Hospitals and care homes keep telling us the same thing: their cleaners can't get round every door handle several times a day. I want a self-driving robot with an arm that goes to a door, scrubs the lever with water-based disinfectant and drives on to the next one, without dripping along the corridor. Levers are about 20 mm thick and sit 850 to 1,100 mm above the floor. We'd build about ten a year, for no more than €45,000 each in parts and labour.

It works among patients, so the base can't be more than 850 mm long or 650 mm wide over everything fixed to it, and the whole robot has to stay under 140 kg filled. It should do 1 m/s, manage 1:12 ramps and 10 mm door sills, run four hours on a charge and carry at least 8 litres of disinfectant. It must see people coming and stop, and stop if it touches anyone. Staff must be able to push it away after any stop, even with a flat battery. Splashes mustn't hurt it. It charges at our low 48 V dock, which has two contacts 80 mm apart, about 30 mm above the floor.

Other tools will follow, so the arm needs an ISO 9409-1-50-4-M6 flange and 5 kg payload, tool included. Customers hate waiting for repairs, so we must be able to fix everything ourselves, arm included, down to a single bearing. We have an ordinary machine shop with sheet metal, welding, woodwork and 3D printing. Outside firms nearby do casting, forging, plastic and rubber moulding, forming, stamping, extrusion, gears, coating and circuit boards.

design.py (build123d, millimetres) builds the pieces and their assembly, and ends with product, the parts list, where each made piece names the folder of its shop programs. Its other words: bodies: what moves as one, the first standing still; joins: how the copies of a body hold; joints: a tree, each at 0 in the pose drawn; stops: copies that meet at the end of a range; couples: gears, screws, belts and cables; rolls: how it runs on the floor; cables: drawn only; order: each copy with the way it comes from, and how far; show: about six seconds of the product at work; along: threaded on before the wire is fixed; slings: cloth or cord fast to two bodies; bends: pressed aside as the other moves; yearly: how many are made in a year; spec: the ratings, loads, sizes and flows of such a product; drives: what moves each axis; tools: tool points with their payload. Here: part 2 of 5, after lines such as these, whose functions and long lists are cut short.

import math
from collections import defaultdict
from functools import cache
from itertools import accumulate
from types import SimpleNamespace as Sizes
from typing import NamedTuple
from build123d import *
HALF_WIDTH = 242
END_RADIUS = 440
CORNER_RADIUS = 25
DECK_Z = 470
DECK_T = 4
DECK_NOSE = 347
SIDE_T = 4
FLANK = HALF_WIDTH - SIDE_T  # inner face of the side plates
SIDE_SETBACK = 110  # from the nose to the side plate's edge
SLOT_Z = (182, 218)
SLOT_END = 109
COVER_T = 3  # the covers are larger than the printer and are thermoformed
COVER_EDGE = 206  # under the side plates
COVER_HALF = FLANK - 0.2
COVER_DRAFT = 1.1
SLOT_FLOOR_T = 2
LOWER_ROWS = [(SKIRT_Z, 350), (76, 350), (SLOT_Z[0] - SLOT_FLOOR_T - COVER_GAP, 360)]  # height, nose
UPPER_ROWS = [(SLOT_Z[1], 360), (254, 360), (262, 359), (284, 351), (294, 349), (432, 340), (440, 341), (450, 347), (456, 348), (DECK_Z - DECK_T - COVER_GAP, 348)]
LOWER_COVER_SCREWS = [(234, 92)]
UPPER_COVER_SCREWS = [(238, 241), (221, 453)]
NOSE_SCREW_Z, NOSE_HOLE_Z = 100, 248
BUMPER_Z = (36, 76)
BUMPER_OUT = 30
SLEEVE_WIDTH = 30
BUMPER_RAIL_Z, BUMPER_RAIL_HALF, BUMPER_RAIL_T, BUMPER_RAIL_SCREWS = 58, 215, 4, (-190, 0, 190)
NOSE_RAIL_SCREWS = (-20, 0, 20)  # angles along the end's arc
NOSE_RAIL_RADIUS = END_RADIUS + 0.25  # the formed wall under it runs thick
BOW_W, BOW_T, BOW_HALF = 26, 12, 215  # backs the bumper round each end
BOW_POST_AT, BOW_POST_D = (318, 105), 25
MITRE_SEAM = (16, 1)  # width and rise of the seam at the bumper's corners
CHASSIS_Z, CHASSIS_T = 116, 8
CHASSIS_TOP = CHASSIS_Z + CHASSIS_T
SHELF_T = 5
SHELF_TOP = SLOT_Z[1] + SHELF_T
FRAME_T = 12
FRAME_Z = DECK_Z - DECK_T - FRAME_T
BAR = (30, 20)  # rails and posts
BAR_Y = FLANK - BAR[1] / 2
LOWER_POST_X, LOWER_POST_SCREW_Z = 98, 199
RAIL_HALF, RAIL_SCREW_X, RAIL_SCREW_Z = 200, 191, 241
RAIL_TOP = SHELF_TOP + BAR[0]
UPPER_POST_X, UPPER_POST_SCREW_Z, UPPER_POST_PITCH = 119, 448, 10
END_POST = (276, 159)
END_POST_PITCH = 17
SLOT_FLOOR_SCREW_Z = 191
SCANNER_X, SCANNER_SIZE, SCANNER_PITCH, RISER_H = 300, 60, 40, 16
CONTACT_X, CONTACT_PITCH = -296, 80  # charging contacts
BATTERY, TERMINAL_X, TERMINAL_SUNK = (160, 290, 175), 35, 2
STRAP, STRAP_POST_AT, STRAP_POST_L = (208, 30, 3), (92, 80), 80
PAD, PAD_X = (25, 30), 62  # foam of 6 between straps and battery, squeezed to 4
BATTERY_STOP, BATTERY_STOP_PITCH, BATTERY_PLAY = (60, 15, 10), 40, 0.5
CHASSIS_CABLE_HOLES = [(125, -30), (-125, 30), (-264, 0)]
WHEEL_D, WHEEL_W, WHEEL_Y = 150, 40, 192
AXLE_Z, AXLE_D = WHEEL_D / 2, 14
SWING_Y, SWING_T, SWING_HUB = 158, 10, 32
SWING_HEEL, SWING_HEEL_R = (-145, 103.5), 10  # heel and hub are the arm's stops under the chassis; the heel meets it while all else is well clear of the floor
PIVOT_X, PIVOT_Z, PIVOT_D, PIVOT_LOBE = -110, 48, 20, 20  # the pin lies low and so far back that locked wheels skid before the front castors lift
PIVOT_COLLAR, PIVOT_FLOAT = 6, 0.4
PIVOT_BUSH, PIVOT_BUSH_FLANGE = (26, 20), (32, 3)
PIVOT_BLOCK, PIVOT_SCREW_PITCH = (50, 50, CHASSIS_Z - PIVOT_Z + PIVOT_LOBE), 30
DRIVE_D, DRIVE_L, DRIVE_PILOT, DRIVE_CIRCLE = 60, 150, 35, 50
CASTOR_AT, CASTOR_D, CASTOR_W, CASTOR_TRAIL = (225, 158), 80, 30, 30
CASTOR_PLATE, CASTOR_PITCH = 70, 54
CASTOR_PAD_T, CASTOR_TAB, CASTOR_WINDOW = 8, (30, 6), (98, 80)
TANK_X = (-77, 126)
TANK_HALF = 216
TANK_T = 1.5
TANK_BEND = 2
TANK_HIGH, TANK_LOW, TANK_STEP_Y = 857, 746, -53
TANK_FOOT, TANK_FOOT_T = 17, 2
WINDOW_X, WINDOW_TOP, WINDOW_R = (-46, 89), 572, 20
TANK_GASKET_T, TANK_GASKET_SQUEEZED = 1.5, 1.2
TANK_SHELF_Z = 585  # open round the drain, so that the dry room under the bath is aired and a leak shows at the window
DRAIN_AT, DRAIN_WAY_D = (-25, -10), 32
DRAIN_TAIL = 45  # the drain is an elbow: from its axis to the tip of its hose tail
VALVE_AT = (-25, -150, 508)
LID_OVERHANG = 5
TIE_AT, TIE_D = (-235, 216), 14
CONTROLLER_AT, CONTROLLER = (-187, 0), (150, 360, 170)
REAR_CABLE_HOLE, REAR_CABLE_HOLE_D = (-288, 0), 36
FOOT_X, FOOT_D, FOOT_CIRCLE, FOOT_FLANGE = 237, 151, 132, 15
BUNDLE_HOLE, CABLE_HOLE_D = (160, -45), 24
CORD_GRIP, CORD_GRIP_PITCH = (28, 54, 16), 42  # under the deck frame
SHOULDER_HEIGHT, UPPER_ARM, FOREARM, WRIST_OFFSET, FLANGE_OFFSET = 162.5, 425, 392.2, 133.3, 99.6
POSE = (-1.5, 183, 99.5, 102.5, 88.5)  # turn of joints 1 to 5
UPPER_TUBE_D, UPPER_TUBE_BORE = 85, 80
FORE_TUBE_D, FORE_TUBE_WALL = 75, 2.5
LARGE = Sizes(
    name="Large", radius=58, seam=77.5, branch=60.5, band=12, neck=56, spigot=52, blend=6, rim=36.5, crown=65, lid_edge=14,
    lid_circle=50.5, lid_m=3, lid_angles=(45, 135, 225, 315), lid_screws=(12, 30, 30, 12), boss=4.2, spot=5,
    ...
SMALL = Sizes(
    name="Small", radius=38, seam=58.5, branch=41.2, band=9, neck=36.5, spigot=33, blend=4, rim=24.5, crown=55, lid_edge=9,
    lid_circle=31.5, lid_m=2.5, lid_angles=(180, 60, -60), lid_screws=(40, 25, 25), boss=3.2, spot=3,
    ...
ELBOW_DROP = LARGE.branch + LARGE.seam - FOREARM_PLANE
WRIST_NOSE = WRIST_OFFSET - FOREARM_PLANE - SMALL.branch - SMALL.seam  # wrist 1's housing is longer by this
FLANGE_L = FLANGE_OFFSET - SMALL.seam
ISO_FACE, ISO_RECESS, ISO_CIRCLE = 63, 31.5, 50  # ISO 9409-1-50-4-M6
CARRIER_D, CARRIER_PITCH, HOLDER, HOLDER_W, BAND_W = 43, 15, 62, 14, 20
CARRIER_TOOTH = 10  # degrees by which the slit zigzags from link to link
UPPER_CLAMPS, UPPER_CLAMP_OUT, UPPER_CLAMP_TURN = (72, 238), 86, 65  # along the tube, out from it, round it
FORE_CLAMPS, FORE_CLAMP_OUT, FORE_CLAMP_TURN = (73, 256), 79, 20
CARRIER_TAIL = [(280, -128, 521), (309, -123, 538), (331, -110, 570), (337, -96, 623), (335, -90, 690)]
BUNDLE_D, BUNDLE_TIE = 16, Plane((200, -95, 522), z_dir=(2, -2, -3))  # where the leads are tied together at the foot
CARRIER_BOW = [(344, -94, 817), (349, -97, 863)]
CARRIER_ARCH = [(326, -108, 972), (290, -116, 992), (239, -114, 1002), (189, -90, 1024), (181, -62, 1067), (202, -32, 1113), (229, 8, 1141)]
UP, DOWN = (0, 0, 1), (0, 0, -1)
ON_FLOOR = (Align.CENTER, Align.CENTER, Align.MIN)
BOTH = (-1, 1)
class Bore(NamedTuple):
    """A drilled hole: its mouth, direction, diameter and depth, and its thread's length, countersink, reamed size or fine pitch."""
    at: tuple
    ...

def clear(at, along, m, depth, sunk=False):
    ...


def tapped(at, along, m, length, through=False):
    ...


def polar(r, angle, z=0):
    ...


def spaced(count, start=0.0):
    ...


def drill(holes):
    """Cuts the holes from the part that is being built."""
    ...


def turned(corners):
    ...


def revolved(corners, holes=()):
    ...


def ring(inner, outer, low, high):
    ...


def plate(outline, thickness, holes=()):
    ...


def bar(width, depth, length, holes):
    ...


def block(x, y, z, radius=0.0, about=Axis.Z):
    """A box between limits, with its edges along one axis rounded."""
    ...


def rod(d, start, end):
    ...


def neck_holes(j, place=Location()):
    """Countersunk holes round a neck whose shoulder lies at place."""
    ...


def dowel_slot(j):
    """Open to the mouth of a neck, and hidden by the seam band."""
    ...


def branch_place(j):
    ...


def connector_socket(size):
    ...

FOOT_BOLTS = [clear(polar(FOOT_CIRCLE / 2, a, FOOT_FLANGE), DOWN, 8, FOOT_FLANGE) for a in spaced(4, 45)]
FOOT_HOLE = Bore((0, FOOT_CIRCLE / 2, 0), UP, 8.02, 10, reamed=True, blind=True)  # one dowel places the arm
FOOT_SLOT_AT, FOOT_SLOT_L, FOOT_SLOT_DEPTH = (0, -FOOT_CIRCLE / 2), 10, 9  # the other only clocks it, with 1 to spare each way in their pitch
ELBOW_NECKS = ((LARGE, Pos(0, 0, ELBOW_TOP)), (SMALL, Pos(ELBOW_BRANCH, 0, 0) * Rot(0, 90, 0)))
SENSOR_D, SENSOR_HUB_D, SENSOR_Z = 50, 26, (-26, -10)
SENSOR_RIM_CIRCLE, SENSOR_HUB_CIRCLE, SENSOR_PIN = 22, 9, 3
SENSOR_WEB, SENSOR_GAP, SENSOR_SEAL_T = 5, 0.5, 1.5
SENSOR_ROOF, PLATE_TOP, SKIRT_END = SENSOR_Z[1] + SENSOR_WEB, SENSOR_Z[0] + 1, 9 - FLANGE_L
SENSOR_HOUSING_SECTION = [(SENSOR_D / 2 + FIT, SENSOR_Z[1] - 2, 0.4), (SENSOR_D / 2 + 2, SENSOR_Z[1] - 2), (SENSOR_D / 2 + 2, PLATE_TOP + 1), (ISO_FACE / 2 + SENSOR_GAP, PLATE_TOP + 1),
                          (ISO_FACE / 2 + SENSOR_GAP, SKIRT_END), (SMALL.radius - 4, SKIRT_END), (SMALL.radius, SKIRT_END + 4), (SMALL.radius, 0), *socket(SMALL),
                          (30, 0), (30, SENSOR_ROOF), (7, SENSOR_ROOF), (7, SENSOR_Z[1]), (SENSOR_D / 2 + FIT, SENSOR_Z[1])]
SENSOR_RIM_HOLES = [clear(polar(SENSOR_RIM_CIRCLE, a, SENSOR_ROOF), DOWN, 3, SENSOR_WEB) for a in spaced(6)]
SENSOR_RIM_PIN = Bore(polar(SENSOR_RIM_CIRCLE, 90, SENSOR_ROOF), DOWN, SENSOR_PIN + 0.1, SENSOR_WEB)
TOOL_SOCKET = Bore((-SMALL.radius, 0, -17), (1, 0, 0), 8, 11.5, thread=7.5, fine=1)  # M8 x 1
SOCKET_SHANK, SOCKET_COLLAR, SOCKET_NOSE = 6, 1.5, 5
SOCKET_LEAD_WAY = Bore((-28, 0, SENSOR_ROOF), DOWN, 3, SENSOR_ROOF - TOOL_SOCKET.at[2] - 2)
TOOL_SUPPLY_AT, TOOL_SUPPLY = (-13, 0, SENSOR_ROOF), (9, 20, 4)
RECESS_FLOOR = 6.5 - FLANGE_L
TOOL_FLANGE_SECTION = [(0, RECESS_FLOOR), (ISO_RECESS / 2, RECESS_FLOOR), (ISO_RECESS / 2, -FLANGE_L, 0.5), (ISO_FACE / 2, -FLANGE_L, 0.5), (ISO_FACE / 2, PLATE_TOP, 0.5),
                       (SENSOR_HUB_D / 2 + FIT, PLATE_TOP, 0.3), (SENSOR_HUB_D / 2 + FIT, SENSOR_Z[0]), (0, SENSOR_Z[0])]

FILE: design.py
TOOL_FLANGE_FACE = [tapped(polar(ISO_CIRCLE / 2, a, -FLANGE_L), UP, 6, 9) for a in spaced(4, 45)] + [Bore((ISO_CIRCLE / 2, 0, -FLANGE_L), UP, 6, 7, reamed=True, blind=True)]
SENSOR_HUB_HOLES = [clear(polar(SENSOR_HUB_CIRCLE, a, RECESS_FLOOR), UP, 4, SENSOR_Z[0] - RECESS_FLOOR, sunk=True) for a in spaced(4, 45)]
SENSOR_HUB_PIN = Bore((SENSOR_HUB_CIRCLE, 0, SENSOR_Z[0]), DOWN, SENSOR_PIN + 0.1, 4, blind=True)
SENSOR_THREADS = [tapped((*h.at[:2], SENSOR_Z[1]), DOWN, 3, 9) for h in SENSOR_RIM_HOLES] + [tapped((*h.at[:2], SENSOR_Z[0]), UP, 4, 9) for h in SENSOR_HUB_HOLES]


def make_sensor_housing():
    with BuildPart() as housing:
        revolve(turned(SENSOR_HOUSING_SECTION), Axis.Z)
        add(dowel_slot(SMALL), mode=Mode.SUBTRACT)
        drill([*SENSOR_RIM_HOLES, SENSOR_RIM_PIN, TOOL_SOCKET, SOCKET_LEAD_WAY, *neck_holes(SMALL)])
    return housing.part


def make_tool_flange():
    return revolved(TOOL_FLANGE_SECTION, [*TOOL_FLANGE_FACE, *SENSOR_HUB_HOLES, SENSOR_HUB_PIN])


def make_force_sensor():
    (low, top), r, hub = SENSOR_Z, SENSOR_D / 2, SENSOR_HUB_D / 2
    with BuildPart() as sensor:
        revolve(turned([(r - 6, low + 3), (r, low + 3), (r, top, 0.4), (0, top), (0, top - 1), (r - 6, top - 1)]), Axis.Z)  # rim, and the cover with its electronics
        add(revolved([(0, low), (hub, low, 0.3), (hub, top - 2), (0, top - 2)]))
        with Locations((0, 0, (low + top) / 2)), PolarLocations((hub + r - 6) / 2, 4):  # the spokes carry the strain gauges
            Box(r - hub - 4, 3, 6)
        add([rod(SENSOR_PIN, (*h.at[:2], z), (*h.at[:2], z + rise)) for h, z, rise in ((SENSOR_RIM_PIN, top, 3), (SENSOR_HUB_PIN, low, -3))])
        add(Pos(0, 0, top) * connector_socket(SMALL.bus_plug))
        drill(SENSOR_THREADS)
    return sensor.part


def make_sensor_seal():  # soft foam, which keeps splashes out of the gap and carries next to no load
    return ring(SENSOR_D / 2 + 2.5, ISO_FACE / 2 - 1, PLATE_TOP, PLATE_TOP + SENSOR_SEAL_T)


def make_tool_socket():  # M8 x 1 in the housing and for the plug
    r, tip = TOOL_SOCKET.d / 2, -SOCKET_COLLAR - SOCKET_NOSE
    return revolved([(2.8, tip), (r, tip, 0.4), (r, -SOCKET_COLLAR), (r + 1, -SOCKET_COLLAR), (r + 1, 0), (r, 0), (r, SOCKET_SHANK, 0.5), (0, SOCKET_SHANK), (0, -1), (2.8, -1)])


def make_socket_cap():
    r, tip = TOOL_SOCKET.d / 2, -SOCKET_COLLAR - SOCKET_NOSE
    return revolved([(0, tip - 1.2), (r + 1.2, tip - 1.2, 0.5), (r + 1.2, -SOCKET_COLLAR - 0.5), (r, -SOCKET_COLLAR - 0.5), (r, tip), (0, tip)])


def make_tool_supply():
    return block((-TOOL_SUPPLY[0] / 2, TOOL_SUPPLY[0] / 2), (-TOOL_SUPPLY[1] / 2, TOOL_SUPPLY[1] / 2), (0, TOOL_SUPPLY[2]), 1)


J1 = Pos(FOOT_X, 0, DECK_Z + SHOULDER_HEIGHT) * Rot(0, 0, POSE[0])
J2 = J1 * Pos(LARGE.branch + LARGE.seam, 0, 0) * Rot(0, 90, 0) * Rot(0, 0, POSE[1])
J3 = J2 * Pos(UPPER_ARM, 0, 0) * Rot(0, 0, 180)
ELBOW = J3 * Pos(0, 0, -ELBOW_DROP) * Rot(0, 0, POSE[2])
J4_HOUSING = ELBOW * Pos(FOREARM, 0, 0) * Rot(0, 180, 0)
J4 = J4_HOUSING * Pos(0, 0, -WRIST_NOSE)
J5 = J4 * Pos(0, 0, -SMALL.seam - SMALL.branch) * Rot(0, 0, POSE[3]) * Rot(0, -90, 0)
J6 = J5 * Pos(0, 0, -SMALL.seam - SMALL.branch) * Rot(0, 0, POSE[4]) * Rot(0, -90, 0)
FLANGE = J6 * Pos(0, 0, -SMALL.seam)
TOOL = J6 * Pos(0, 0, -FLANGE_OFFSET) * Plane((0, 0, 0), x_dir=(0, 1, 0), z_dir=(-1, 0, 0)).location
FOOT = Pos(FOOT_X, 0, DECK_Z)
UPPER_TUBE = J2 * branch_place(LARGE)
FORE_TUBE = ELBOW * ELBOW_NECKS[1][1]
UPPER_CLAMP_PLACES = [UPPER_TUBE * Pos(0, 0, z) * Rot(0, 0, UPPER_CLAMP_TURN) for z in UPPER_CLAMPS]
FORE_CLAMP_PLACES = [FORE_TUBE * Pos(0, 0, z) * Rot(0, 0, 90 + FORE_CLAMP_TURN) for z in FORE_CLAMPS]


def spot(place, x=0.0, y=0.0, z=0.0):
    return (place * Pos(x, y, z)).position


def way(place, direction):
    return spot(place, *direction) - place.position


# Cable carrier and its clamps

HOLDER_SCREWS, HOLDER_SEAT = (-15, 15), 5
BAND_T, BAND_RISE, BAND_SHIFT = 0.6, 4, 10  # the band runs over a bridge in the saddle


def saddle_holes(out):
    return [tapped((out - HOLDER / 2, y, 0), (-1, 0, 0), 4, 6) for y in HOLDER_SCREWS]


def band_loop(r):
    bridge = r + BAND_RISE - BAND_SHIFT
    leaves = math.degrees(math.acos((r - bridge) / BAND_SHIFT))
    with BuildSketch() as loop:
        with BuildLine():
            behind = ThreePointArc(polar(r, leaves), (-r, 0), polar(r, -leaves))
            over = ThreePointArc(*[Vector(BAND_SHIFT, 0) + polar(bridge, a) for a in (-leaves, 0, leaves)])
            Line(behind @ 1, over @ 0)
            Line(over @ 1, behind @ 0)
        make_face()
    return loop.sketch


def clamp_band(tube_d):
    with BuildPart() as band:
        extrude(band_loop(tube_d / 2 + BAND_T) - band_loop(tube_d / 2), amount=BAND_W / 2, both=True)
    return band.part


def clamp_saddle(tube_d, out):
    r, foot, half = tube_d / 2, out - HOLDER / 2, BAND_W / 2 + 2
    with BuildPart() as saddle:
        add(block((r - 6, foot), (-20, 20), (-half, half), 2))
        add([rod(11, polar(r + 4, a, -half), polar(r + 4, a, half)) for a in (-30, 30, 46)])  # eyes of the lock
        add(rod(7, polar(r + 7, 24), polar(r + 7, 54)))  # tensioning screw
        add([rod(tube_d, (0, 0, -BAND_W), (0, 0, BAND_W)), clamp_band(tube_d)], mode=Mode.SUBTRACT)
        drill(saddle_holes(out))
    return saddle.part


def make_upper_clamp_band():
    return clamp_band(UPPER_TUBE_D)


def make_forearm_clamp_band():
    return clamp_band(FORE_TUBE_D)


def make_upper_clamp_saddle():
    return clamp_saddle(UPPER_TUBE_D, UPPER_CLAMP_OUT)


def make_forearm_clamp_saddle():
    return clamp_saddle(FORE_TUBE_D, FORE_CLAMP_OUT)


def make_ring_holder():
    with BuildPart() as holder:
        with BuildSketch():
            Ellipse(0.8 * HOLDER, 0.47 * HOLDER)
            Rectangle(HOLDER, HOLDER, mode=Mode.INTERSECT)
            Circle(CARRIER_D / 2 + 0.05, mode=Mode.SUBTRACT)
        extrude(amount=HOLDER_W / 2, both=True)
        drill([hole for y in HOLDER_SCREWS for hole in (Bore((HOLDER / 2, y, 0), (-1, 0, 0), 8, HOLDER - HOLDER_SEAT), clear((-HOLDER / 2, y, 0), (1, 0, 0), 4, HOLDER_SEAT))])
        add([block((-9, 9), (side * 28.5 - 2, side * 28.5 + 2), (-4, 4), 1) for side in BOTH])  # catches
        add([block((x - 5, x + 5), (side * 27.5 - 3, side * 27.5 + 3), (-4, 4)) for x in (-18, 18) for side in BOTH], mode=Mode.SUBTRACT)  # sunk panels between the ribs
    return holder.part


def make_end_holder():  # at the carrier's end; the leads are tied to its teeth
    r, low = CARRIER_D / 2 + 0.05, HOLDER_W / 2
    with BuildPart() as holder:
        add(make_ring_holder())
        add(ring(r, r + 4, low - 1, low + 5))
        for z, width, height in ((low + 5, 4, 7), (low + 12, 8, 3)):
            with Locations((0, 0, z)), PolarLocations(r + 2, 10):
                Box(2.6, width, height, align=ON_FLOOR)
    return holder.part


def make_cable_tie():
    with BuildPart() as tie:
        add(ring(BUNDLE_D / 2, BUNDLE_D / 2 + 1.2, -2.4, 2.4))
        add(block((BUNDLE_D / 2 + 0.6, BUNDLE_D / 2 + 6), (-4, 4), (-4, 4), 1))
    return tie.part


@cache
def carrier_path():
    """From the loose end at the foot, straight through each holder, round the elbow to the wrist."""
    holders = [p * Pos(UPPER_CLAMP_OUT, 0, 0) for p in UPPER_CLAMP_PLACES] + [p * Pos(FORE_CLAMP_OUT, 0, 0) for p in FORE_CLAMP_PLACES]
    points, ways = [], []
    for before, holder in zip((CARRIER_TAIL, CARRIER_BOW, CARRIER_ARCH, []), holders):
        points += [*map(Vector, before), spot(holder, z=-16), spot(holder, z=16)]
        ways += [None] * len(before) + [way(holder, UP)] * 2
    ways = [w or (points[k + 1] - points[max(k - 1, 0)]).normalized() for k, w in enumerate(ways)]
    run = [0, *accumulate((b - a).length for a, b in zip(points, points[1:]))]
    return Edge.make_spline(points, ways, parameters=run, scale=False)


def make_carrier():
    path, sections = carrier_path(), []
    links, slit = round(path.length / CARRIER_PITCH), Vector(0, 1, -1)
    for k in range(links):
        for along, r, tooth in ((0, CARRIER_D / 2 - 2.6, 0), (0.3, CARRIER_D / 2 - 0.5, CARRIER_TOOTH), (0.9, CARRIER_D / 2, -CARRIER_TOOTH / 2)):
            at = (k + along) / (links - 0.1)
            ahead = path.tangent_at(min(at, 1))
            slit = (slit - ahead * slit.dot(ahead)).normalized()
            sections.append((Plane(path.position_at(min(at, 1)), x_dir=slit, z_dir=ahead), r, tooth))
    wires = []
    for plane, r, tooth in sections:
        outer, inner = ([plane.from_local_coords(polar(radius, a)) for a in (tooth + 7, 180, tooth - 7)] for radius in (r, r - 1.5))
        wires.append(Wire([Edge.make_three_point_arc(*outer), Edge.make_line(outer[2], inner[2]), Edge.make_three_point_arc(*inner[::-1]), Edge.make_line(inner[0], outer[0])]))
    with BuildPart() as carrier:
        add(Solid.make_loft(wires, True), clean=False)
    return carrier.part


# Base

def plan(nose, half, corner=CORNER_RADIUS, radius=END_RADIUS):
    """The base's outline: two arcs between two flanks."""
    with BuildSketch() as outline:
        with Locations((nose - radius, 0)):
            Circle(radius)
        with Locations((radius - nose, 0)):
            Circle(radius, mode=Mode.INTERSECT)
        Rectangle(4 * nose, 2 * half, mode=Mode.INTERSECT)
        if corner:
            fillet([v for v in outline.vertices() if abs(abs(v.Y) - half) < 0.01], corner)
    return outline.sketch.face()


def flank_draft(x):
    return (x - COVER_EDGE) * math.tan(math.radians(COVER_DRAFT))


def end_section(z, nose, inset=0.0, half=FLANK):
    """One end of the plan at a height, inset from the outer skin."""
    big, small = END_RADIUS - inset, max(CORNER_RADIUS - inset, 5)
    centre = Vector(nose - END_RADIUS, 0, z)
    out = Vector(polar(1, 90 - COVER_DRAFT))
    turn = math.degrees(math.asin((out.dot(Vector(COVER_EDGE, half) - centre) - small) / (big - small))) - COVER_DRAFT
    corner = centre + polar(big - small, turn)
    side = [Vector(0, half - flank_draft(0), z), corner + out * small, corner + polar(small, 45 + turn / 2), corner + polar(small, turn)]
    a, b = side, [Vector(p.X, -p.Y, z) for p in side]
    return Wire([Edge.make_line(*a[:2]), Edge.make_three_point_arc(*a[1:]), Edge.make_three_point_arc(a[3], centre + (big, 0, 0), b[3]),
                 Edge.make_three_point_arc(b[3], b[2], b[1]), Edge.make_line(b[1], b[0]), Edge.make_line(b[0], a[0])])


def nose_at(rows, z):
    (z0, a), (z1, b) = next(pair for pair in zip(rows, rows[1:]) if pair[1][0] >= z)
    return a + (b - a) * (z - z0) / (z1 - z0)


def cover_body(rows, inset=0.0):
    slopes = [math.atan2(b - a, z1 - z0) for (z0, a), (z1, b) in zip(rows, rows[1:])]
    mitres = [0, *[inset * math.tan((a + b) / 4) * 2 for a, b in zip(slopes, slopes[1:])], 0]  # keep the wall even where it slopes
    return Solid.make_loft([end_section(z + rise, nose, inset, COVER_HALF - inset) for (z, nose), rise in zip(rows, mitres)], True)


def cover_holes(rows, screws, nose_z, sunk):
    sides = [clear((x, s * (COVER_HALF - flank_draft(x)), z), (0, -s, 0), 5, COVER_T + 1) for x, z in screws for s in BOTH]
    nose = (nose_at(rows, nose_z), 0, nose_z)
    return sides + [clear(nose, (-1, 0, 0), 4, COVER_T + 1, sunk=True) if sunk else Bore(nose, (-1, 0, 0), 10, COVER_T + 1)]


LOWER_COVER_HOLES = cover_holes(LOWER_ROWS, LOWER_COVER_SCREWS, NOSE_SCREW_Z, True)
UPPER_COVER_HOLES = cover_holes(UPPER_ROWS, UPPER_COVER_SCREWS, NOSE_HOLE_Z, False)
SKIRT_CENTRE = Vector(LOWER_ROWS[0][1] - END_RADIUS, 0)


def nose_rail_mouths(radius, z=BUMPER_RAIL_Z):
    return [(SKIRT_CENTRE + polar(radius, a, z), polar(-1, a)) for a in NOSE_RAIL_SCREWS]


SKIRT_HOLES = [clear(*mouth, 3, COVER_T + 1) for mouth in nose_rail_mouths(END_RADIUS)]


def cover(rows, holes):
    with BuildPart() as shell:
        add(cover_body(rows))
        add(cover_body(rows, COVER_T), mode=Mode.SUBTRACT)
        split(bisect_by=Plane.YZ.offset(COVER_EDGE), keep=Keep.TOP)
        drill(holes)
    return shell.part


def make_lower_cover():
    return cover(LOWER_ROWS, LOWER_COVER_HOLES + SKIRT_HOLES)


def make_upper_cover():
    return cover(UPPER_ROWS, UPPER_COVER_HOLES)


def make_nut_plate():  # its nut floats, and so stands square to the screw on the drafted wall
    with BuildPart() as nut_plate:
        add(Rot(0, -COVER_DRAFT, 0) * ring(3, 11, 0, 1.2))
        add(ring(2.5, 5, 0.6, 6))
    return nut_plate.part


NOSE_BLOCK = (30, 20, 24)
NOSE_BLOCK_X = nose_at(LOWER_ROWS, CHASSIS_Z - NOSE_BLOCK[2]) - COVER_T - 0.2 - NOSE_BLOCK[0] / 2
NOSE_BLOCK_SCREWS = [(NOSE_BLOCK_X - 6, 0)]
NOSE_BLOCK_HOLES = [tapped((NOSE_BLOCK[0] / 2, 0, NOSE_SCREW_Z - CHASSIS_Z + NOSE_BLOCK[2]), (-1, 0, 0), 4, 10), clear((-6, 0, 0), UP, 5, NOSE_BLOCK[2])]


def make_nose_block():
    return bar(*NOSE_BLOCK, NOSE_BLOCK_HOLES)


SIDE_M5 = [(s * x, z) for x, z in [*LOWER_COVER_SCREWS, *UPPER_COVER_SCREWS, (LOWER_POST_X, LOWER_POST_SCREW_Z), (RAIL_SCREW_X, RAIL_SCREW_Z)] for s in BOTH] + [(0, RAIL_SCREW_Z)]
SIDE_M3 = [(s * UPPER_POST_X + t * UPPER_POST_PITCH / 2, UPPER_POST_SCREW_Z) for s in BOTH for t in BOTH]
SIDE_PLATE_HOLES = [clear((x, z, SIDE_T), DOWN, m, SIDE_T, sunk=True) for m, spots in ((5, SIDE_M5), (3, SIDE_M3)) for x, z in spots]
BUMPER_RAIL_TAPS = [tapped((x, BUMPER_RAIL_Z, SIDE_T), DOWN, 3, SIDE_T, through=True) for x in BUMPER_RAIL_SCREWS]


def side_plate_outline():
    edge = [(nose - SIDE_SETBACK, z) for z, nose in LOWER_ROWS + UPPER_ROWS[:-1] + [(DECK_Z, UPPER_ROWS[-1][1])]]
    with BuildSketch() as outline:
        Polygon(*edge, *[(-x, z) for x, z in reversed(edge)], align=None)
        with Locations(*[(s * (SLOT_END + 100), sum(SLOT_Z) / 2) for s in BOTH]):
            SlotOverall(200, SLOT_Z[1] - SLOT_Z[0], mode=Mode.SUBTRACT)
    return outline.sketch


def make_side_plate():
    return plate(side_plate_outline(), SIDE_T, SIDE_PLATE_HOLES + BUMPER_RAIL_TAPS)


HALF_TURN = Rot(0, 0, 180)
ENDS = (Location(), HALF_TURN)  # what stands at the front or on the right, and its twin
LOWER_POSTS = [(s * LOWER_POST_X, t * BAR_Y) for s in BOTH for t in BOTH]
UPPER_POSTS = [(s * UPPER_POST_X, t * BAR_Y) for s in BOTH for t in BOTH]
END_POSTS = [(s * END_POST[0], t * END_POST[1]) for s in BOTH for t in BOTH]
END_POST_SCREWS = [(x + s * END_POST_PITCH / 2, y) for x, y in END_POSTS for s in BOTH]
FRONT_CASTORS, REAR_CASTORS = ([(s * CASTOR_AT[0], t * CASTOR_AT[1]) for t in BOTH] for s in (1, -1))
CASTOR_SCREWS = [(s * CASTOR_PITCH / 2, t * CASTOR_PITCH / 2) for s in BOTH for t in BOTH]
PIVOT_Y = SWING_Y - PIVOT_COLLAR - PIVOT_FLOAT / 2 - PIVOT_BUSH_FLANGE[1] - PIVOT_BLOCK[1] / 2
PIVOT_SCREWS = [(s * PIVOT_SCREW_PITCH / 2, t * PIVOT_SCREW_PITCH / 2) for s in BOTH for t in BOTH]
BOW_POSTS = [(BOW_POST_AT[0], s * BOW_POST_AT[1]) for s in BOTH]
SCANNER_SCREWS = [(SCANNER_X, s * SCANNER_PITCH / 2) for s in BOTH]
STRAP_POSTS = [(s * STRAP_POST_AT[0], t * STRAP_POST_AT[1]) for s in BOTH for t in BOTH]
BATTERY_STOP_Y = (BATTERY[1] + BATTERY_STOP[1]) / 2 + BATTERY_PLAY
BATTERY_STOP_SCREWS = [(s * BATTERY_STOP_PITCH / 2, BATTERY_STOP_Y) for s in BOTH]
CONTACT_SCREWS = [(CONTACT_X, s * (CONTACT_PITCH / 2 + 22)) for s in BOTH]


def twinned(spots):
    return [(s * x, s * y) for s in (1, -1) for x, y in spots]


CHASSIS_HOLES = (
    [clear((x, y, 0), UP, 6, CHASSIS_T, sunk=True) for x, y in LOWER_POSTS]
    + [clear((PIVOT_X + u, s * PIVOT_Y + v, CHASSIS_T), DOWN, 6, CHASSIS_T, sunk=True) for s in BOTH for u, v in PIVOT_SCREWS]
    + [clear((x, y, CHASSIS_T), DOWN, 8, CHASSIS_T) for x, y in twinned(BOW_POSTS)]
    + [clear((x, y, 0), UP, 4, CHASSIS_T, sunk=True) for x, y in twinned(SCANNER_SCREWS)]
    + [tapped((x + u, y + v, CHASSIS_T), DOWN, 6, CHASSIS_T, through=True) for x, y in FRONT_CASTORS for u, v in CASTOR_SCREWS]
    + [tapped((x, y, CHASSIS_T), DOWN, 5, CHASSIS_T, through=True) for x, y in CONTACT_SCREWS + twinned(NOSE_BLOCK_SCREWS + BATTERY_STOP_SCREWS)])


def chassis_outline():
    with BuildSketch() as outline:
        add(plan(344, FLANK - 5.5))
        Rectangle(2 * RAIL_HALF, 2 * FLANK)
        with Locations(*twinned([(0, WHEEL_Y)])):
            RectangleRounded(WHEEL_D - 6, WHEEL_W + 6, 4, mode=Mode.SUBTRACT)
        with Locations(*REAR_CASTORS):  # the rear castors and their arms rise through it
            RectangleRounded(*CASTOR_WINDOW, 6, mode=Mode.SUBTRACT)
        with Locations(*[(SWING_HEEL[0] - 10, s * (SWING_Y + SWING_T / 2)) for s in BOTH]):
            RectangleRounded(CASTOR_PLATE, SWING_T + 6, 3, align=(Align.MAX, Align.CENTER), mode=Mode.SUBTRACT)
        with Locations(*CHASSIS_CABLE_HOLES):
            Circle(CABLE_HOLE_D / 2, mode=Mode.SUBTRACT)
    return outline.sketch


def make_chassis():
    return plate(chassis_outline(), CHASSIS_T, CHASSIS_HOLES)


LOWER_POST_L = SLOT_Z[1] - CHASSIS_TOP
LOWER_POST_HOLES = [tapped((0, 0, 0), UP, 6, 14), tapped((0, 0, LOWER_POST_L), DOWN, 6, 11.8),
                    tapped((0, -BAR[1] / 2, LOWER_POST_SCREW_Z - CHASSIS_TOP), (0, 1, 0), 5, BAR[1], through=True),
                    tapped((-BAR[1] / 2, 0, SLOT_FLOOR_SCREW_Z - CHASSIS_TOP), (1, 0, 0), 3, BAR[1], through=True)]
UPPER_POST_L = FRAME_Z - RAIL_TOP
UPPER_POST_HOLES = [tapped((0, 0, 0), UP, 6, 12), *[tapped((s * 10.5, 0, UPPER_POST_L), DOWN, 4, 10) for s in BOTH],
                    *[tapped((s * UPPER_POST_PITCH / 2, -BAR[1] / 2, UPPER_POST_SCREW_Z - RAIL_TOP), (0, 1, 0), 3, 7) for s in BOTH]]
END_POST_L = FRAME_Z - SHELF_TOP
END_POST_HOLES = [tapped((0, 0, 0), UP, 6, 14), *[tapped((s * END_POST_PITCH / 2, 0, END_POST_L), DOWN, 5, 11) for s in BOTH]]
RAIL_HOLES = ([tapped((x, -BAR[1] / 2, RAIL_SCREW_Z - SHELF_TOP), (0, 1, 0), 5, 11) for x in (-RAIL_SCREW_X, 0, RAIL_SCREW_X)]
              + [clear((s * LOWER_POST_X, 0, BAR[0]), DOWN, 6, BAR[0]) for s in BOTH] + [clear((s * UPPER_POST_X, 0, 0), UP, 6, BAR[0], sunk=True) for s in BOTH])


def make_lower_post():
    return bar(BAR[1], BAR[1], LOWER_POST_L, LOWER_POST_HOLES)

def make_upper_post():
    return bar(*BAR, UPPER_POST_L, UPPER_POST_HOLES)


def make_end_post():
    return bar(*BAR, END_POST_L, END_POST_HOLES)


def make_rail():
    return bar(2 * RAIL_HALF, BAR[1], BAR[0], RAIL_HOLES)


# Units on the shelf: size and places, all with two ears
SHELF_UNITS = {"Computer": ((130, 190, 65), [(-190, 0)]), "Wheel controller": ((90, 120, 35), [(160, -112)]), "Safety controller": ((90, 120, 75), [(160, 112)]),
               "Converter": ((70, 100, 40), [(270, -45)]), "Contactor": ((50, 40, 60), [(130, 0), (245, 65)]), "Precharge unit": ((30, 40, 30), [(305, 65)]),
               "Main fuse": ((24, 40, 24), [(195, 0)]), "Fuse block": ((36, 60, 30), [(232, -160)]), "Brush relay": ((24, 60, 70), [(232, 160)]),
               "Network switch": ((45, 130, 30), [(-295, 20)]), "Charge relay": ((24, 40, 35), [(-108, 0)]), "Charge diode": ((24, 40, 30), [(-111, -75)]),
               "Standby pack": ((100, 70, 45), [(-190, -165)]), "Release relay": ((24, 40, 35), [(100, -130)])}
EAR = 7


def ears(at, size):
    return [(at[0], at[1] + s * (size[1] / 2 + EAR)) for s in BOTH]


def eared_unit(size, fins=0):
    x, y, z = size[0] / 2, size[1] / 2, size[2]
    with BuildPart() as unit:
        add(block((-x, x), (-y, y), (0, z), 3))
        add(block((-min(x, 20), min(x, 20)), (-y - 2 * EAR, y + 2 * EAR), (0, 2), 3))
        if fins:
            with Locations((0, 0, z)), GridLocations(size[0] / (fins + 1), 0, fins, 1):
                Box(size[0] / (fins + 1) / 2, size[1] + 2, 16, mode=Mode.SUBTRACT)
        drill([clear((u, v, 2), DOWN, 4, 2) for u, v in ears((0, 0), size)])
    return unit.part


SHELF_HOLES = ([clear((x, y, SHELF_T), DOWN, 6, SHELF_T) for x, y in LOWER_POSTS] + [clear((x, y, 0), UP, 6, SHELF_T, sunk=True) for x, y in END_POSTS]
               + [tapped((x, y, SHELF_T), DOWN, 4, SHELF_T, through=True) for size, spots in SHELF_UNITS.values() for at in spots for x, y in ears(at, size)]
               + [tapped((x, y, SHELF_T), DOWN, 5, SHELF_T, through=True) for x, y in STRAP_POSTS])


def shelf_outline():  # its underside is the slots' ceiling
    with BuildSketch() as outline:
        add(plan(UPPER_ROWS[0][1] - COVER_T - 0.5, FLANK - COVER_T - 2.5, CORNER_RADIUS - COVER_T, END_RADIUS - COVER_T - 0.5))
        Rectangle(2 * RAIL_HALF, 2 * FLANK)
        RectangleRounded(BATTERY[0] + 2 * BATTERY_PLAY, BATTERY[1] + 60, 6, mode=Mode.SUBTRACT)
    return outline.sketch


def make_shelf():
    return plate(shelf_outline(), SHELF_T, SHELF_HOLES)


FOOT_SCREWS = [(FOOT_X + h.at[0], h.at[1]) for h in FOOT_BOLTS]
FOOT_DOWELS = [(FOOT_X + x, y) for x, y in (FOOT_HOLE.at[:2], FOOT_SLOT_AT)]
UPPER_POST_SCREWS = [(x + h.at[0], y) for x, y in UPPER_POSTS for h in UPPER_POST_HOLES[1:3]]
TANK_SCREWS = [(x, s * (TANK_HALF - 4)) for x in (TANK_X[0] - 9, TANK_X[1] + 9) for s in BOTH] + [(TANK_X[1] + 9, 0)]
CONTROLLER_SCREWS = ears(CONTROLLER_AT, CONTROLLER)
CORD_GRIP_SCREWS = [(BUNDLE_HOLE[0], BUNDLE_HOLE[1] + s * CORD_GRIP_PITCH / 2) for s in BOTH]
FRAME_HOLES = ([clear((x, y, FRAME_T), DOWN, 4, FRAME_T, sunk=True) for x, y in UPPER_POST_SCREWS] + [clear((x, y, FRAME_T), DOWN, 5, FRAME_T) for x, y in END_POST_SCREWS]
               + [tapped((x, y, FRAME_T), DOWN, 8, FRAME_T, through=True) for x, y in FOOT_SCREWS] + [Bore((x, y, FRAME_T), DOWN, 7.98, FRAME_T, reamed=True) for x, y in FOOT_DOWELS]
               + [tapped((x, y, FRAME_T), DOWN, 4, FRAME_T, through=True) for x, y in TANK_SCREWS + CONTROLLER_SCREWS + CORD_GRIP_SCREWS])


def deck_frame_outline():
    with BuildSketch() as outline:
        add(plan(334, FLANK - 20))
        Rectangle(2 * RAIL_HALF, 2 * FLANK)
        with Locations((-5, 0)):
            RectangleRounded(200, 390, 20, mode=Mode.SUBTRACT)
        with Locations((-222, 0)):
            RectangleRounded(180, 250, 20, mode=Mode.SUBTRACT)
        with Locations((FOOT_X, 0)):
            Circle(20, mode=Mode.SUBTRACT)
        with Locations(BUNDLE_HOLE):
            Circle(CABLE_HOLE_D / 2 + 1.5, mode=Mode.SUBTRACT)
    return outline.sketch


def make_deck_frame():
    return plate(deck_frame_outline(), FRAME_T, FRAME_HOLES)


TIES = [(TIE_AT[0], s * TIE_AT[1]) for s in BOTH]
VALVE_SCREWS = [(VALVE_AT[0] + s * 24, VALVE_AT[1] - s * 24) for s in BOTH]
DECK_HOLES = ([clear((x, y, DECK_T), DOWN, 5, DECK_T, sunk=True) for x, y in END_POST_SCREWS] + [clear((x, y, 0), UP, 5, DECK_T, sunk=True) for x, y in TIES]
              + [tapped((x, y, DECK_T), DOWN, 4, DECK_T, through=True) for x, y in VALVE_SCREWS] + [clear((x, y, DECK_T), DOWN, 4, DECK_T) for x, y in TANK_SCREWS + CONTROLLER_SCREWS])


def deck_outline():
    with BuildSketch() as outline:
        add(plan(DECK_NOSE, FLANK))
        with Locations(*FOOT_SCREWS, *FOOT_DOWELS):
            Circle(4.5, mode=Mode.SUBTRACT)
        with Locations((FOOT_X, 0)):
            Circle(20, mode=Mode.SUBTRACT)
        with Locations(BUNDLE_HOLE):
            Circle(CABLE_HOLE_D / 2, mode=Mode.SUBTRACT)
        with Locations(REAR_CABLE_HOLE):
            Circle(REAR_CABLE_HOLE_D / 2, mode=Mode.SUBTRACT)
    return outline.sketch


def make_deck():
    return plate(deck_outline(), DECK_T, DECK_HOLES)


def make_grommet(d, t):
    r = d / 2
    return revolved([(r - 1.2, -1.5), (r + 0.6, -1.5, 0.5), (r + 0.6, 0), (r, 0), (r, t), (r + 1.4, t), (r + 1.4, t + 1.5, 0.5), (r - 1.2, t + 1.5)])


CORD_GRIP_HOLES = [clear((0, y - BUNDLE_HOLE[1], 0), UP, 4, CORD_GRIP[2]) for x, y in CORD_GRIP_SCREWS]


def make_cord_grip():
    return bar(*CORD_GRIP, [Bore((0, 0, 0), UP, CABLE_HOLE_D - 3, CORD_GRIP[2]), *CORD_GRIP_HOLES])


def strip_section(corners, thickness, radius):
    """The section of a strip along this middle line, with square ends and that inner radius at each bend."""
    points = [Vector(c) for c in corners]
    ways = [(b - a).normalized() for a, b in zip(points, points[1:])]
    sides = []
    for s in BOTH:
        left = [Vector(-w.Y, w.X) * (s * thickness / 2) for w in ways]
        sides.append([points[0] + left[0], *[p + a + b for p, a, b in zip(points[1:], left, left[1:])], points[-1] + left[-1]])
    with BuildSketch() as section:
        Polygon(*[(p.X, p.Y) for p in sides[0] + sides[1][::-1]], align=None)
        for k in range(1, len(points) - 1):
            inside = ways[k - 1].cross(ways[k]).Z > 0
            for corner, r in ((sides[inside][k], radius), (sides[not inside][k], radius + thickness)):
                fillet(section.vertices().sort_by_distance(corner)[0], r)
    return section.sketch.face()


SLOT_WALL = LOWER_POST_X + BAR[1] / 2
SLOT_FLOOR_WALL_H = SLOT_Z[1] - SLOT_Z[0] + SLOT_FLOOR_T - 0.5


def slot_floor_plan():
    with BuildSketch() as outline:
        add(plan(LOWER_ROWS[-1][1], FLANK - 0.1))
        with Locations((SCANNER_X, 0)):
            RectangleRounded(SCANNER_SIZE + 3, SCANNER_SIZE + 3, 4, mode=Mode.SUBTRACT)
    return outline.sketch


SLOT_FLOOR_SCREWS = [(s * BAR_Y, SLOT_FLOOR_SCREW_Z) for s in BOTH]


def make_slot_floor():
    low, t = SLOT_Z[0] - SLOT_FLOOR_T, SLOT_FLOOR_T
    with BuildPart() as floor:
        section = strip_section([(SLOT_WALL + t / 2, low + SLOT_FLOOR_WALL_H), (SLOT_WALL + t / 2, low + t / 2), (400, low + t / 2)], t, t)
        extrude(Plane.XZ * section, amount=300, both=True)
        extrude(slot_floor_plan(), amount=300, dir=UP, mode=Mode.INTERSECT)
        drill([clear((SLOT_WALL, y, z), (1, 0, 0), 3, t) for y, z in SLOT_FLOOR_SCREWS])
    return floor.part


BATTERY_TOP, STRAP_Z = CHASSIS_TOP + BATTERY[2], SHELF_TOP + STRAP_POST_L
STRAP_HOLES = [clear((s * STRAP_POST_AT[0], 0, STRAP[2]), DOWN, 5, STRAP[2]) for s in BOTH]
BATTERY_STOP_HOLES = [clear((x, 0, BATTERY_STOP[2]), DOWN, 5, BATTERY_STOP[2]) for x, y in BATTERY_STOP_SCREWS]


def make_battery_stop():
    return bar(*BATTERY_STOP, BATTERY_STOP_HOLES)


def make_battery_pad():
    return block((-PAD[0] / 2, PAD[0] / 2), (-PAD[1] / 2, PAD[1] / 2), (BATTERY_TOP - STRAP_Z, 0))


def make_battery_strap():
    return bar(*STRAP, STRAP_HOLES)


def make_thumb_screw():
    return revolved([(0, -12), (2.5, -12, 0.5), (2.5, 0), (10, 0, 0.4), (10, 4, 0.4), (0, 4)])


def make_battery():
    x, y, z = BATTERY[0] / 2, BATTERY[1] / 2, BATTERY[2]
    with BuildPart() as pack:
        add(block((-x, x), (-y, y), (0, z), 4, Axis.Y))
        add(block((-TERMINAL_X - 20, TERMINAL_X + 20), (-22, 22), (z - 14, z), 6), mode=Mode.SUBTRACT)  # the terminals stand in a well, under the top
        add([rod(18, (s * TERMINAL_X, 0, z - 14), (s * TERMINAL_X, 0, z - TERMINAL_SUNK)) for s in BOTH])
        add([end * block((-50, 50), (y - 30, y), (z - 40, z - 10), 8, Axis.Y) for end in ENDS], mode=Mode.SUBTRACT)  # a grip in each end
    return pack.part


RISER_HOLES = [clear((0, y, RISER_H), DOWN, 4, RISER_H) for x, y in SCANNER_SCREWS]
SCANNER_HOLES = [tapped((0, y, 0), UP, 4, 9) for x, y in SCANNER_SCREWS]


def make_scanner_riser():
    return bar(40, SCANNER_SIZE, RISER_H, RISER_HOLES)


def make_scanner():
    half = SCANNER_SIZE / 2
    with BuildPart() as scanner:
        add(block((-half, half), (-half, half), (0, 44), 4))
        revolve(turned([(0, 44), (half - 1, 44), (half - 1, 48), (half - 4, 48), (half - 7, 72), (half - 5, 72), (half - 5, 76, 1), (0, 76)]), Axis.Z)
        drill(SCANNER_HOLES)
    return scanner.part


def make_charging_contacts():
    half = CONTACT_PITCH / 2
    with BuildPart() as contacts:
        add(block((-15, 15), (-half - 12, half + 12), (-89, 0), 3))
        add(block((-10, 10), (-half - 31, half + 31), (-5, 0), 3))
        add([block((-18, -15), (s * half - 10, s * half + 10), (-88, -76)) for s in BOTH])
        drill([clear((0, y, 0), DOWN, 5, 5) for x, y in CONTACT_SCREWS])
    return contacts.part


def bumper_sweep(grow, x):
    """The bumper's D-section, run along both flanks and round the end, between two x."""
    low, high, nose = BUMPER_Z[0] - grow, BUMPER_Z[1] + grow, LOWER_ROWS[1][1]

    def section(wall):
        with BuildSketch(Plane.XZ) as d:
            Polygon((wall - 100, low), (wall + BUMPER_OUT + grow, low), (wall + BUMPER_OUT + grow, high), (wall - 100, high), align=None)
            fillet(d.vertices().group_by(Axis.X)[-1], 17 + grow)
            with Locations((0, low)):
                Rectangle(wall - 50, high - low, align=(Align.MIN, Align.MIN))
        return d.sketch.face()

    with BuildPart() as run:
        extrude(Rot(0, 0, 90) * section(HALF_WIDTH), amount=400, both=True)
        mirror(about=Plane.XZ)
        add(Pos(nose - END_RADIUS, 0) * Rot(0, 0, -90) * Solid.revolve(section(END_RADIUS), 180, Axis.Z), mode=Mode.INTERSECT)
        add(block(x, (-300, 300), (0, 100)), mode=Mode.INTERSECT)
    return run.part


def dovetail_section(plane, grip):
    """Of the bumper's rails, standing on the plane's x; grip narrows it to the groove in the rubber."""
    with BuildSketch(plane) as section:
        Polygon((grip - 5, 0), (5 - grip, 0), (8 - grip, BUMPER_RAIL_T), (grip - 8, BUMPER_RAIL_T), align=None)
    return section.sketch.face()


def dovetail(grip=0.0):
    """Along a flank, in the side plate's coordinates."""
    with BuildPart() as rail:
        extrude(dovetail_section(Plane((-BUMPER_RAIL_HALF, BUMPER_RAIL_Z, SIDE_T), x_dir=(0, 1, 0), z_dir=(1, 0, 0)), grip), amount=2 * BUMPER_RAIL_HALF)
    return rail.part


def nose_dovetail(grip=0.0):
    """The same length of rail, rolled to the end's arc."""
    half = math.degrees(BUMPER_RAIL_HALF / END_RADIUS)
    start = Plane(SKIRT_CENTRE + polar(NOSE_RAIL_RADIUS, -half, BUMPER_RAIL_Z), x_dir=UP, z_dir=polar(1, 90 - half))
    with BuildPart() as rail:
        revolve(dovetail_section(start, grip), Axis(SKIRT_CENTRE, UP), 2 * half)
    return rail.part


SIDE_PLACES = [end * Pos(0, -FLANK, 0) * Rot(90, 0, 0) for end in ENDS]
BUMPER_RAIL_HOLES = [clear((x, BUMPER_RAIL_Z, SIDE_T + BUMPER_RAIL_T), DOWN, 3, BUMPER_RAIL_T, sunk=True) for x in BUMPER_RAIL_SCREWS]


def make_bumper_rail():
    with BuildPart() as rail:
        add(dovetail())
        drill(BUMPER_RAIL_HOLES)
    return rail.part


NOSE_RAIL_HOLES = [clear(*mouth, 3, BUMPER_RAIL_T, sunk=True) for mouth in nose_rail_mouths(NOSE_RAIL_RADIUS + BUMPER_RAIL_T)]


def make_nose_rail():
    with BuildPart() as rail:
        add(nose_dovetail())
        drill(NOSE_RAIL_HOLES)
    return rail.part


BOW_RADIUS, BOW_Z = END_RADIUS - COVER_T - 0.2, BUMPER_RAIL_Z - BOW_T / 2
BOW_POST_L = CHASSIS_Z - BOW_Z - BOW_T
BOW_HOLES = [tapped((x, y, BOW_T), DOWN, 8, BOW_T, through=True) for x, y in BOW_POSTS] + [tapped(*mouth, 3, 11) for mouth in nose_rail_mouths(BOW_RADIUS, BOW_T / 2)]
BOW_POST_HOLE = clear((0, 0, BOW_POST_L), DOWN, 8, BOW_POST_L)


def bow_outline():
    with BuildSketch() as outline:
        with Locations(SKIRT_CENTRE):
            Circle(BOW_RADIUS)
            Circle(BOW_RADIUS - BOW_W, mode=Mode.SUBTRACT)
        Rectangle(END_RADIUS, 2 * BOW_HALF, align=(Align.MIN, Align.CENTER), mode=Mode.INTERSECT)
        with Locations(*FRONT_CASTORS):  # room for the castors to swivel
            Circle(CASTOR_TRAIL + CASTOR_D / 2 + 5, mode=Mode.SUBTRACT)
    return outline.sketch


def make_bumper_bow():
    return plate(bow_outline(), BOW_T, BOW_HOLES)


def make_bow_post():
    return revolved([(0, 0), (BOW_POST_D / 2, 0), (BOW_POST_D / 2, BOW_POST_L), (0, BOW_POST_L)], [BOW_POST_HOLE])


def bumper_corner(out):
    """Where flank and end meet, so far out from the skin."""
    y = HALF_WIDTH + out
    return SKIRT_CENTRE + (math.sqrt((END_RADIUS + out) ** 2 - y ** 2), y)


def make_bumper():
    nose = LOWER_ROWS[1][1]
    with BuildPart() as bumper:
        add(bumper_sweep(0, (SLEEVE_WIDTH, 400)))
        add(bumper_sweep(1.5, (0.3, SLEEVE_WIDTH)))  # end sleeves
        seam = Plane(bumper_corner(0), x_dir=bumper_corner(BUMPER_OUT) - bumper_corner(0), z_dir=UP) * block((-20, 60), (-MITRE_SEAM[0] / 2, MITRE_SEAM[0] / 2), (0, 100))
        add([bumper_sweep(MITRE_SEAM[1], (SLEEVE_WIDTH, 400)) & band for band in (seam, seam.mirror(Plane.XZ))])
        extrude(Face(end_section(0, nose + 0.05)), amount=100, dir=UP, mode=Mode.SUBTRACT)
        add(block((0, nose - SIDE_SETBACK + 0.5), (-HALF_WIDTH, HALF_WIDTH), (0, 100)), mode=Mode.SUBTRACT)
        add([nose_dovetail(0.2), *[place * dovetail(0.2) for place in SIDE_PLACES]], mode=Mode.SUBTRACT)
    return bumper.part


# Running gear. The swing arm is drawn as seen from the right, with the floor at y = 0; both sides use the same pieces

DRIVE_SCREWS = [polar(DRIVE_CIRCLE / 2, a) for a in spaced(4, 45)]
SWING_HOLES = [clear((x, AXLE_Z + y, SWING_T), DOWN, 4, SWING_T) for x, y, _ in DRIVE_SCREWS]
CASTOR_PAD_TOP = CHASSIS_Z + CASTOR_PAD_T
CASTOR_PAD_HOLES = [tapped((x, y, 0), UP, 6, CASTOR_PAD_T, through=True) for x, y in CASTOR_SCREWS]


def swing_to_stop(x, z, r):
    """How far the arm turns until a round of its outline meets the chassis."""
    reach, rise = abs(x - PIVOT_X), z - PIVOT_Z
    return round(math.degrees(math.asin((CHASSIS_Z - r - PIVOT_Z) / math.hypot(reach, rise)) - math.atan2(rise, reach)), 2)


SWING = [-swing_to_stop(0, AXLE_Z, SWING_HUB), swing_to_stop(*SWING_HEEL, SWING_HEEL_R)]


def swing_arm_outline():
    back, front, top = -CASTOR_AT[0] - CASTOR_PLATE / 2, -CASTOR_AT[0] + CASTOR_PLATE / 2, CASTOR_PAD_TOP
    with BuildSketch() as outline:
        Polygon((back, top), (front + 1, top), (front + 1, CHASSIS_Z - 8), (PIVOT_X - PIVOT_LOBE + 4, PIVOT_Z - 4), (PIVOT_X, PIVOT_Z - PIVOT_LOBE + 4), (0, AXLE_Z - SWING_HUB + 4),
                (0, AXLE_Z + 15), SWING_HEEL, (SWING_HEEL[0] - 18, SWING_HEEL[1] + 6), (front + 16, top + 26), (front - 20, top + 26), (back, top + 10), align=None)
        for at, r in (((0, AXLE_Z), SWING_HUB), ((PIVOT_X, PIVOT_Z), PIVOT_LOBE), (SWING_HEEL, SWING_HEEL_R)):
            with Locations(at):
                Circle(r)
        with Locations((-CASTOR_AT[0], top)):  # locates the castor's pad for welding
            Rectangle(*CASTOR_TAB, align=(Align.CENTER, Align.MAX))
        for at, d in (((0, AXLE_Z), DRIVE_PILOT + 0.4), ((PIVOT_X, PIVOT_Z), PIVOT_D + 0.2)):
            with Locations(at):
                Circle(d / 2, mode=Mode.SUBTRACT)
    return outline.sketch


def make_swing_arm():
    return plate(swing_arm_outline(), SWING_T, SWING_HOLES)


def castor_pad_outline():
    with BuildSketch() as outline:
        RectangleRounded(CASTOR_PLATE, CASTOR_PLATE, 6)
        with Locations((0, SWING_Y + SWING_T / 2 - CASTOR_AT[1])):
            Rectangle(CASTOR_TAB[0] + 0.4, SWING_T + 0.4, mode=Mode.SUBTRACT)
    return outline.sketch


def make_castor_pad():
    return plate(castor_pad_outline(), CASTOR_PAD_T, CASTOR_PAD_HOLES)


PIN_END = -(PIVOT_COLLAR + PIVOT_FLOAT + PIVOT_BLOCK[1] + 2 * PIVOT_BUSH_FLANGE[1])
PIN_R = PIVOT_D / 2 - 0.015  # f7
PIN_SECTION = [(0, PIN_END), (PIN_R, PIN_END, 1), (PIN_R, -PIVOT_COLLAR), (PIVOT_BUSH_FLANGE[0] / 2, -PIVOT_COLLAR, 0.5), (PIVOT_BUSH_FLANGE[0] / 2, 0),
               (PIVOT_D / 2, 0), (PIVOT_D / 2, SWING_T - 2, 1), (0, SWING_T - 2)]
PIN_HOLE = tapped((0, 0, PIN_END), UP, 8, 18)


def make_pivot_pin():  # welded round its collar, and in the arm's hole from outside
    return revolved(PIN_SECTION, [PIN_HOLE])


PIVOT_BLOCK_HOLES = [tapped((x, y, PIVOT_BLOCK[2]), DOWN, 6, 14) for x, y in PIVOT_SCREWS]
PIVOT_LEAD_IN = 0.5


def make_pivot_block():
    r, half = PIVOT_BUSH[0] / 2, PIVOT_BLOCK[1] / 2
    bore = revolved([(0, -half), (r + PIVOT_LEAD_IN, -half), (r, PIVOT_LEAD_IN - half), (r, half - PIVOT_LEAD_IN), (r + PIVOT_LEAD_IN, half), (0, half)])
    with BuildPart() as hanger:
        add(bar(*PIVOT_BLOCK, PIVOT_BLOCK_HOLES))
        add(Pos(0, 0, PIVOT_LOBE) * Rot(90, 0, 0) * bore, mode=Mode.SUBTRACT)
    return hanger.part


def make_pivot_bush():
    r, (flange, t) = PIVOT_BUSH[0] / 2 + 0.02, PIVOT_BUSH_FLANGE
    return revolved([(PIVOT_D / 2 + 0.01, t - PIVOT_BUSH[1]), (r, t - PIVOT_BUSH[1], 0.6), (r, 0), (flange / 2, 0), (flange / 2, t), (PIVOT_D / 2 + 0.01, t, 0.6)])


def make_pivot_washer():
    return ring(4.2, 15, 0, 1.5)


DRIVE_HOLES = [tapped(at, DOWN, 4, 12) for at in DRIVE_SCREWS]
WHEEL_IN = WHEEL_Y - WHEEL_W / 2 - SWING_Y
AXLE_END = WHEEL_IN + 31.5
AXLE_HOLE = tapped((0, 0, AXLE_END), DOWN, 5, 12)


def make_wheel_motor():
    r = DRIVE_D / 2
    return revolved([(0, -DRIVE_L), (r - 4, -DRIVE_L, 2), (r - 4, 35 - DRIVE_L), (r - 1, 35 - DRIVE_L), (r - 1, -52), (r, -52), (r, 0, 0.5), (DRIVE_PILOT / 2, 0),
                     (DRIVE_PILOT / 2, 4, 0.5), (9.2, 4), (9.2, -20), (0, -20)], DRIVE_HOLES)


def key_block(play=0.0, z=(WHEEL_IN + 3, WHEEL_IN + 28)):
    return block((-2.5 - play, 2.5 + play), (AXLE_D / 2 - 3, AXLE_D / 2 + 2 + 10 * play), z)


def make_wheel_axle():
    with BuildPart() as axle:
        revolve(turned([(0, -19.8), (9, -19.8), (9, WHEEL_IN), (AXLE_D / 2, WHEEL_IN), (AXLE_D / 2, AXLE_END, 0.5), (0, AXLE_END)]), Axis.Z)
        add(key_block())  # parallel key DIN 6885, 5 x 5
        drill([AXLE_HOLE])
    return axle.part


def make_drive_wheel():
    low, high, r = WHEEL_IN, WHEEL_IN + WHEEL_W, WHEEL_D / 2
    with BuildPart() as wheel:
        revolve(turned([(AXLE_D / 2 + 0.01, low), (18, low), (18, low + 14), (r - 20, low + 14), (r - 20, low), (r, low, 4), (r, high, 4), (r - 20, high),
                        (r - 20, high - 14), (18, high - 14), (18, AXLE_END + 0.5), (AXLE_D / 2 + 0.01, AXLE_END + 0.5)]), Axis.Z)
        add(key_block(0.02, (low, high)), mode=Mode.SUBTRACT)
    return wheel.part


def make_castor_plate():
    half = CASTOR_PLATE / 2
    with BuildPart() as top:
        add(block((-half, half), (-half, half), (-3, 0), 6))
        add(rod(50, (0, 0, -9), (0, 0, -3)))
        add(rod(16, (0, 0, -16), (0, 0, -9)))
        drill([clear((x, y, 0), DOWN, 6, 3) for x, y in CASTOR_SCREWS])
    return top.part


CASTOR_AXLE = (-CASTOR_TRAIL, 0, CASTOR_D / 2 - CHASSIS_Z)


def make_castor_fork():
    x, z, half = CASTOR_AXLE[0], CASTOR_AXLE[2], CASTOR_W / 2 + 1
    with BuildPart() as fork:
        with BuildSketch(Plane.XZ):
            Polygon((20, -15), (-24, -15), (x - 11, z), (x - 7, z - 10), (x + 8, z - 10), align=None)
        extrude(amount=half + 3, both=True)
        add(block((-80, 40), (-half, half), (-100, -20)), mode=Mode.SUBTRACT)
        add(rod(50, (0, 0, -17), (0, 0, -9.1)))
        add(rod(16.2, (0, 0, -16.1), (0, 0, -9)), mode=Mode.SUBTRACT)
        add(rod(8, (x, -half - 5, z), (x, half + 5, z)))
    return fork.part


def make_castor_wheel():
    half, r = CASTOR_W / 2, CASTOR_D / 2
    return revolved([(4.05, -half - 0.8), (10, -half - 0.8), (10, -6), (r - 12, -6), (r - 12, -half), (r, -half, 5), (r, half, 5), (r - 12, half), (r - 12, 6), (10, 6), (10, half + 0.8), (4.05, half + 0.8)])


# Tank, drawn in place

TANK_BASE = DECK_Z + TANK_GASKET_SQUEEZED + TANK_FOOT_T
TANK_MID = sum(TANK_X) / 2
TANK_IN = (TANK_X[0] + TANK_T, TANK_X[1] - TANK_T)
STEP_R = 20


def tank_profile():
    """The stepped face of the casing, in y and z."""
    with BuildSketch() as face:
        Polygon((-TANK_HALF, TANK_BASE), (TANK_HALF, TANK_BASE), (TANK_HALF, TANK_LOW), (TANK_STEP_Y, TANK_LOW), (TANK_STEP_Y, TANK_HIGH), (-TANK_HALF, TANK_HIGH), align=None)
        fillet(face.vertices().sort_by_distance((TANK_STEP_Y, TANK_LOW, 0))[0], STEP_R)
    return face.sketch.face()


def window_outline():
    with BuildSketch() as window:
        with Locations((sum(WINDOW_X) / 2, WINDOW_TOP)):
            RectangleRounded(WINDOW_X[1] - WINDOW_X[0], 200, WINDOW_R, align=(Align.CENTER, Align.MAX))
    return window.sketch.face()


def tank_angle(corners):
    with BuildPart() as angle:
        extrude(strip_section(corners, TANK_T, TANK_BEND), amount=TANK_HIGH, dir=UP)
        extrude(Plane.YZ * tank_profile(), amount=200, both=True, mode=Mode.INTERSECT)
        extrude(Plane.XZ.offset(TANK_HALF) * window_outline(), amount=3, both=True, mode=Mode.SUBTRACT)
    return angle.part


@cache
def make_tank_front():
    x, y = TANK_X[1] - TANK_T / 2, TANK_HALF - TANK_T / 2
    return tank_angle([(TANK_X[0], -y), (x, -y), (x, TANK_HALF - TANK_T)])


@cache
def make_tank_back():
    x, y = TANK_X[0] + TANK_T / 2, TANK_HALF - TANK_T / 2
    return tank_angle([(x, TANK_T - TANK_HALF), (x, y), (TANK_X[1], y)])


def tank_foot_outline():
    length = TANK_X[1] - TANK_X[0]
    with BuildSketch() as outline:
        with Locations((TANK_MID, 0)):
            RectangleRounded(length + 2 * TANK_FOOT, 2 * (TANK_HALF + TANK_FOOT), 8)
            RectangleRounded(length - 12, 2 * TANK_HALF - 12, 4, mode=Mode.SUBTRACT)
        with Locations(*TANK_SCREWS):
            Circle(2.5, mode=Mode.SUBTRACT)
    return outline.sketch


def make_tank_foot():
    return plate(tank_foot_outline(), TANK_FOOT_T)


def make_tank_gasket():
    return plate(tank_foot_outline(), TANK_GASKET_T)


def tank_shelf_outline():
    with BuildSketch() as outline:
        with Locations((TANK_MID, 0)):
            RectangleRounded(TANK_IN[1] - TANK_IN[0], 2 * (TANK_HALF - TANK_T), TANK_BEND)
        with Locations(Vector(DRAIN_AT) + (DRAIN_TAIL / 2, 0)):  # passes the elbow as the bath goes in
            SlotCenterToCenter(DRAIN_TAIL, DRAIN_WAY_D, mode=Mode.SUBTRACT)
    return outline.sketch


def make_tank_shelf():
    return plate(tank_shelf_outline(), TANK_FOOT_T)


def tank_partition_outline():
    with BuildSketch() as outline:
        Rectangle(TANK_IN[1] - TANK_IN[0], TANK_HIGH - TANK_SHELF_Z, align=(Align.CENTER, Align.MIN))
    return outline.sketch


def make_tank_partition():
    return plate(tank_partition_outline(), TANK_T)


LID_X = (TANK_X[0] - LID_OVERHANG, TANK_X[1] + LID_OVERHANG)
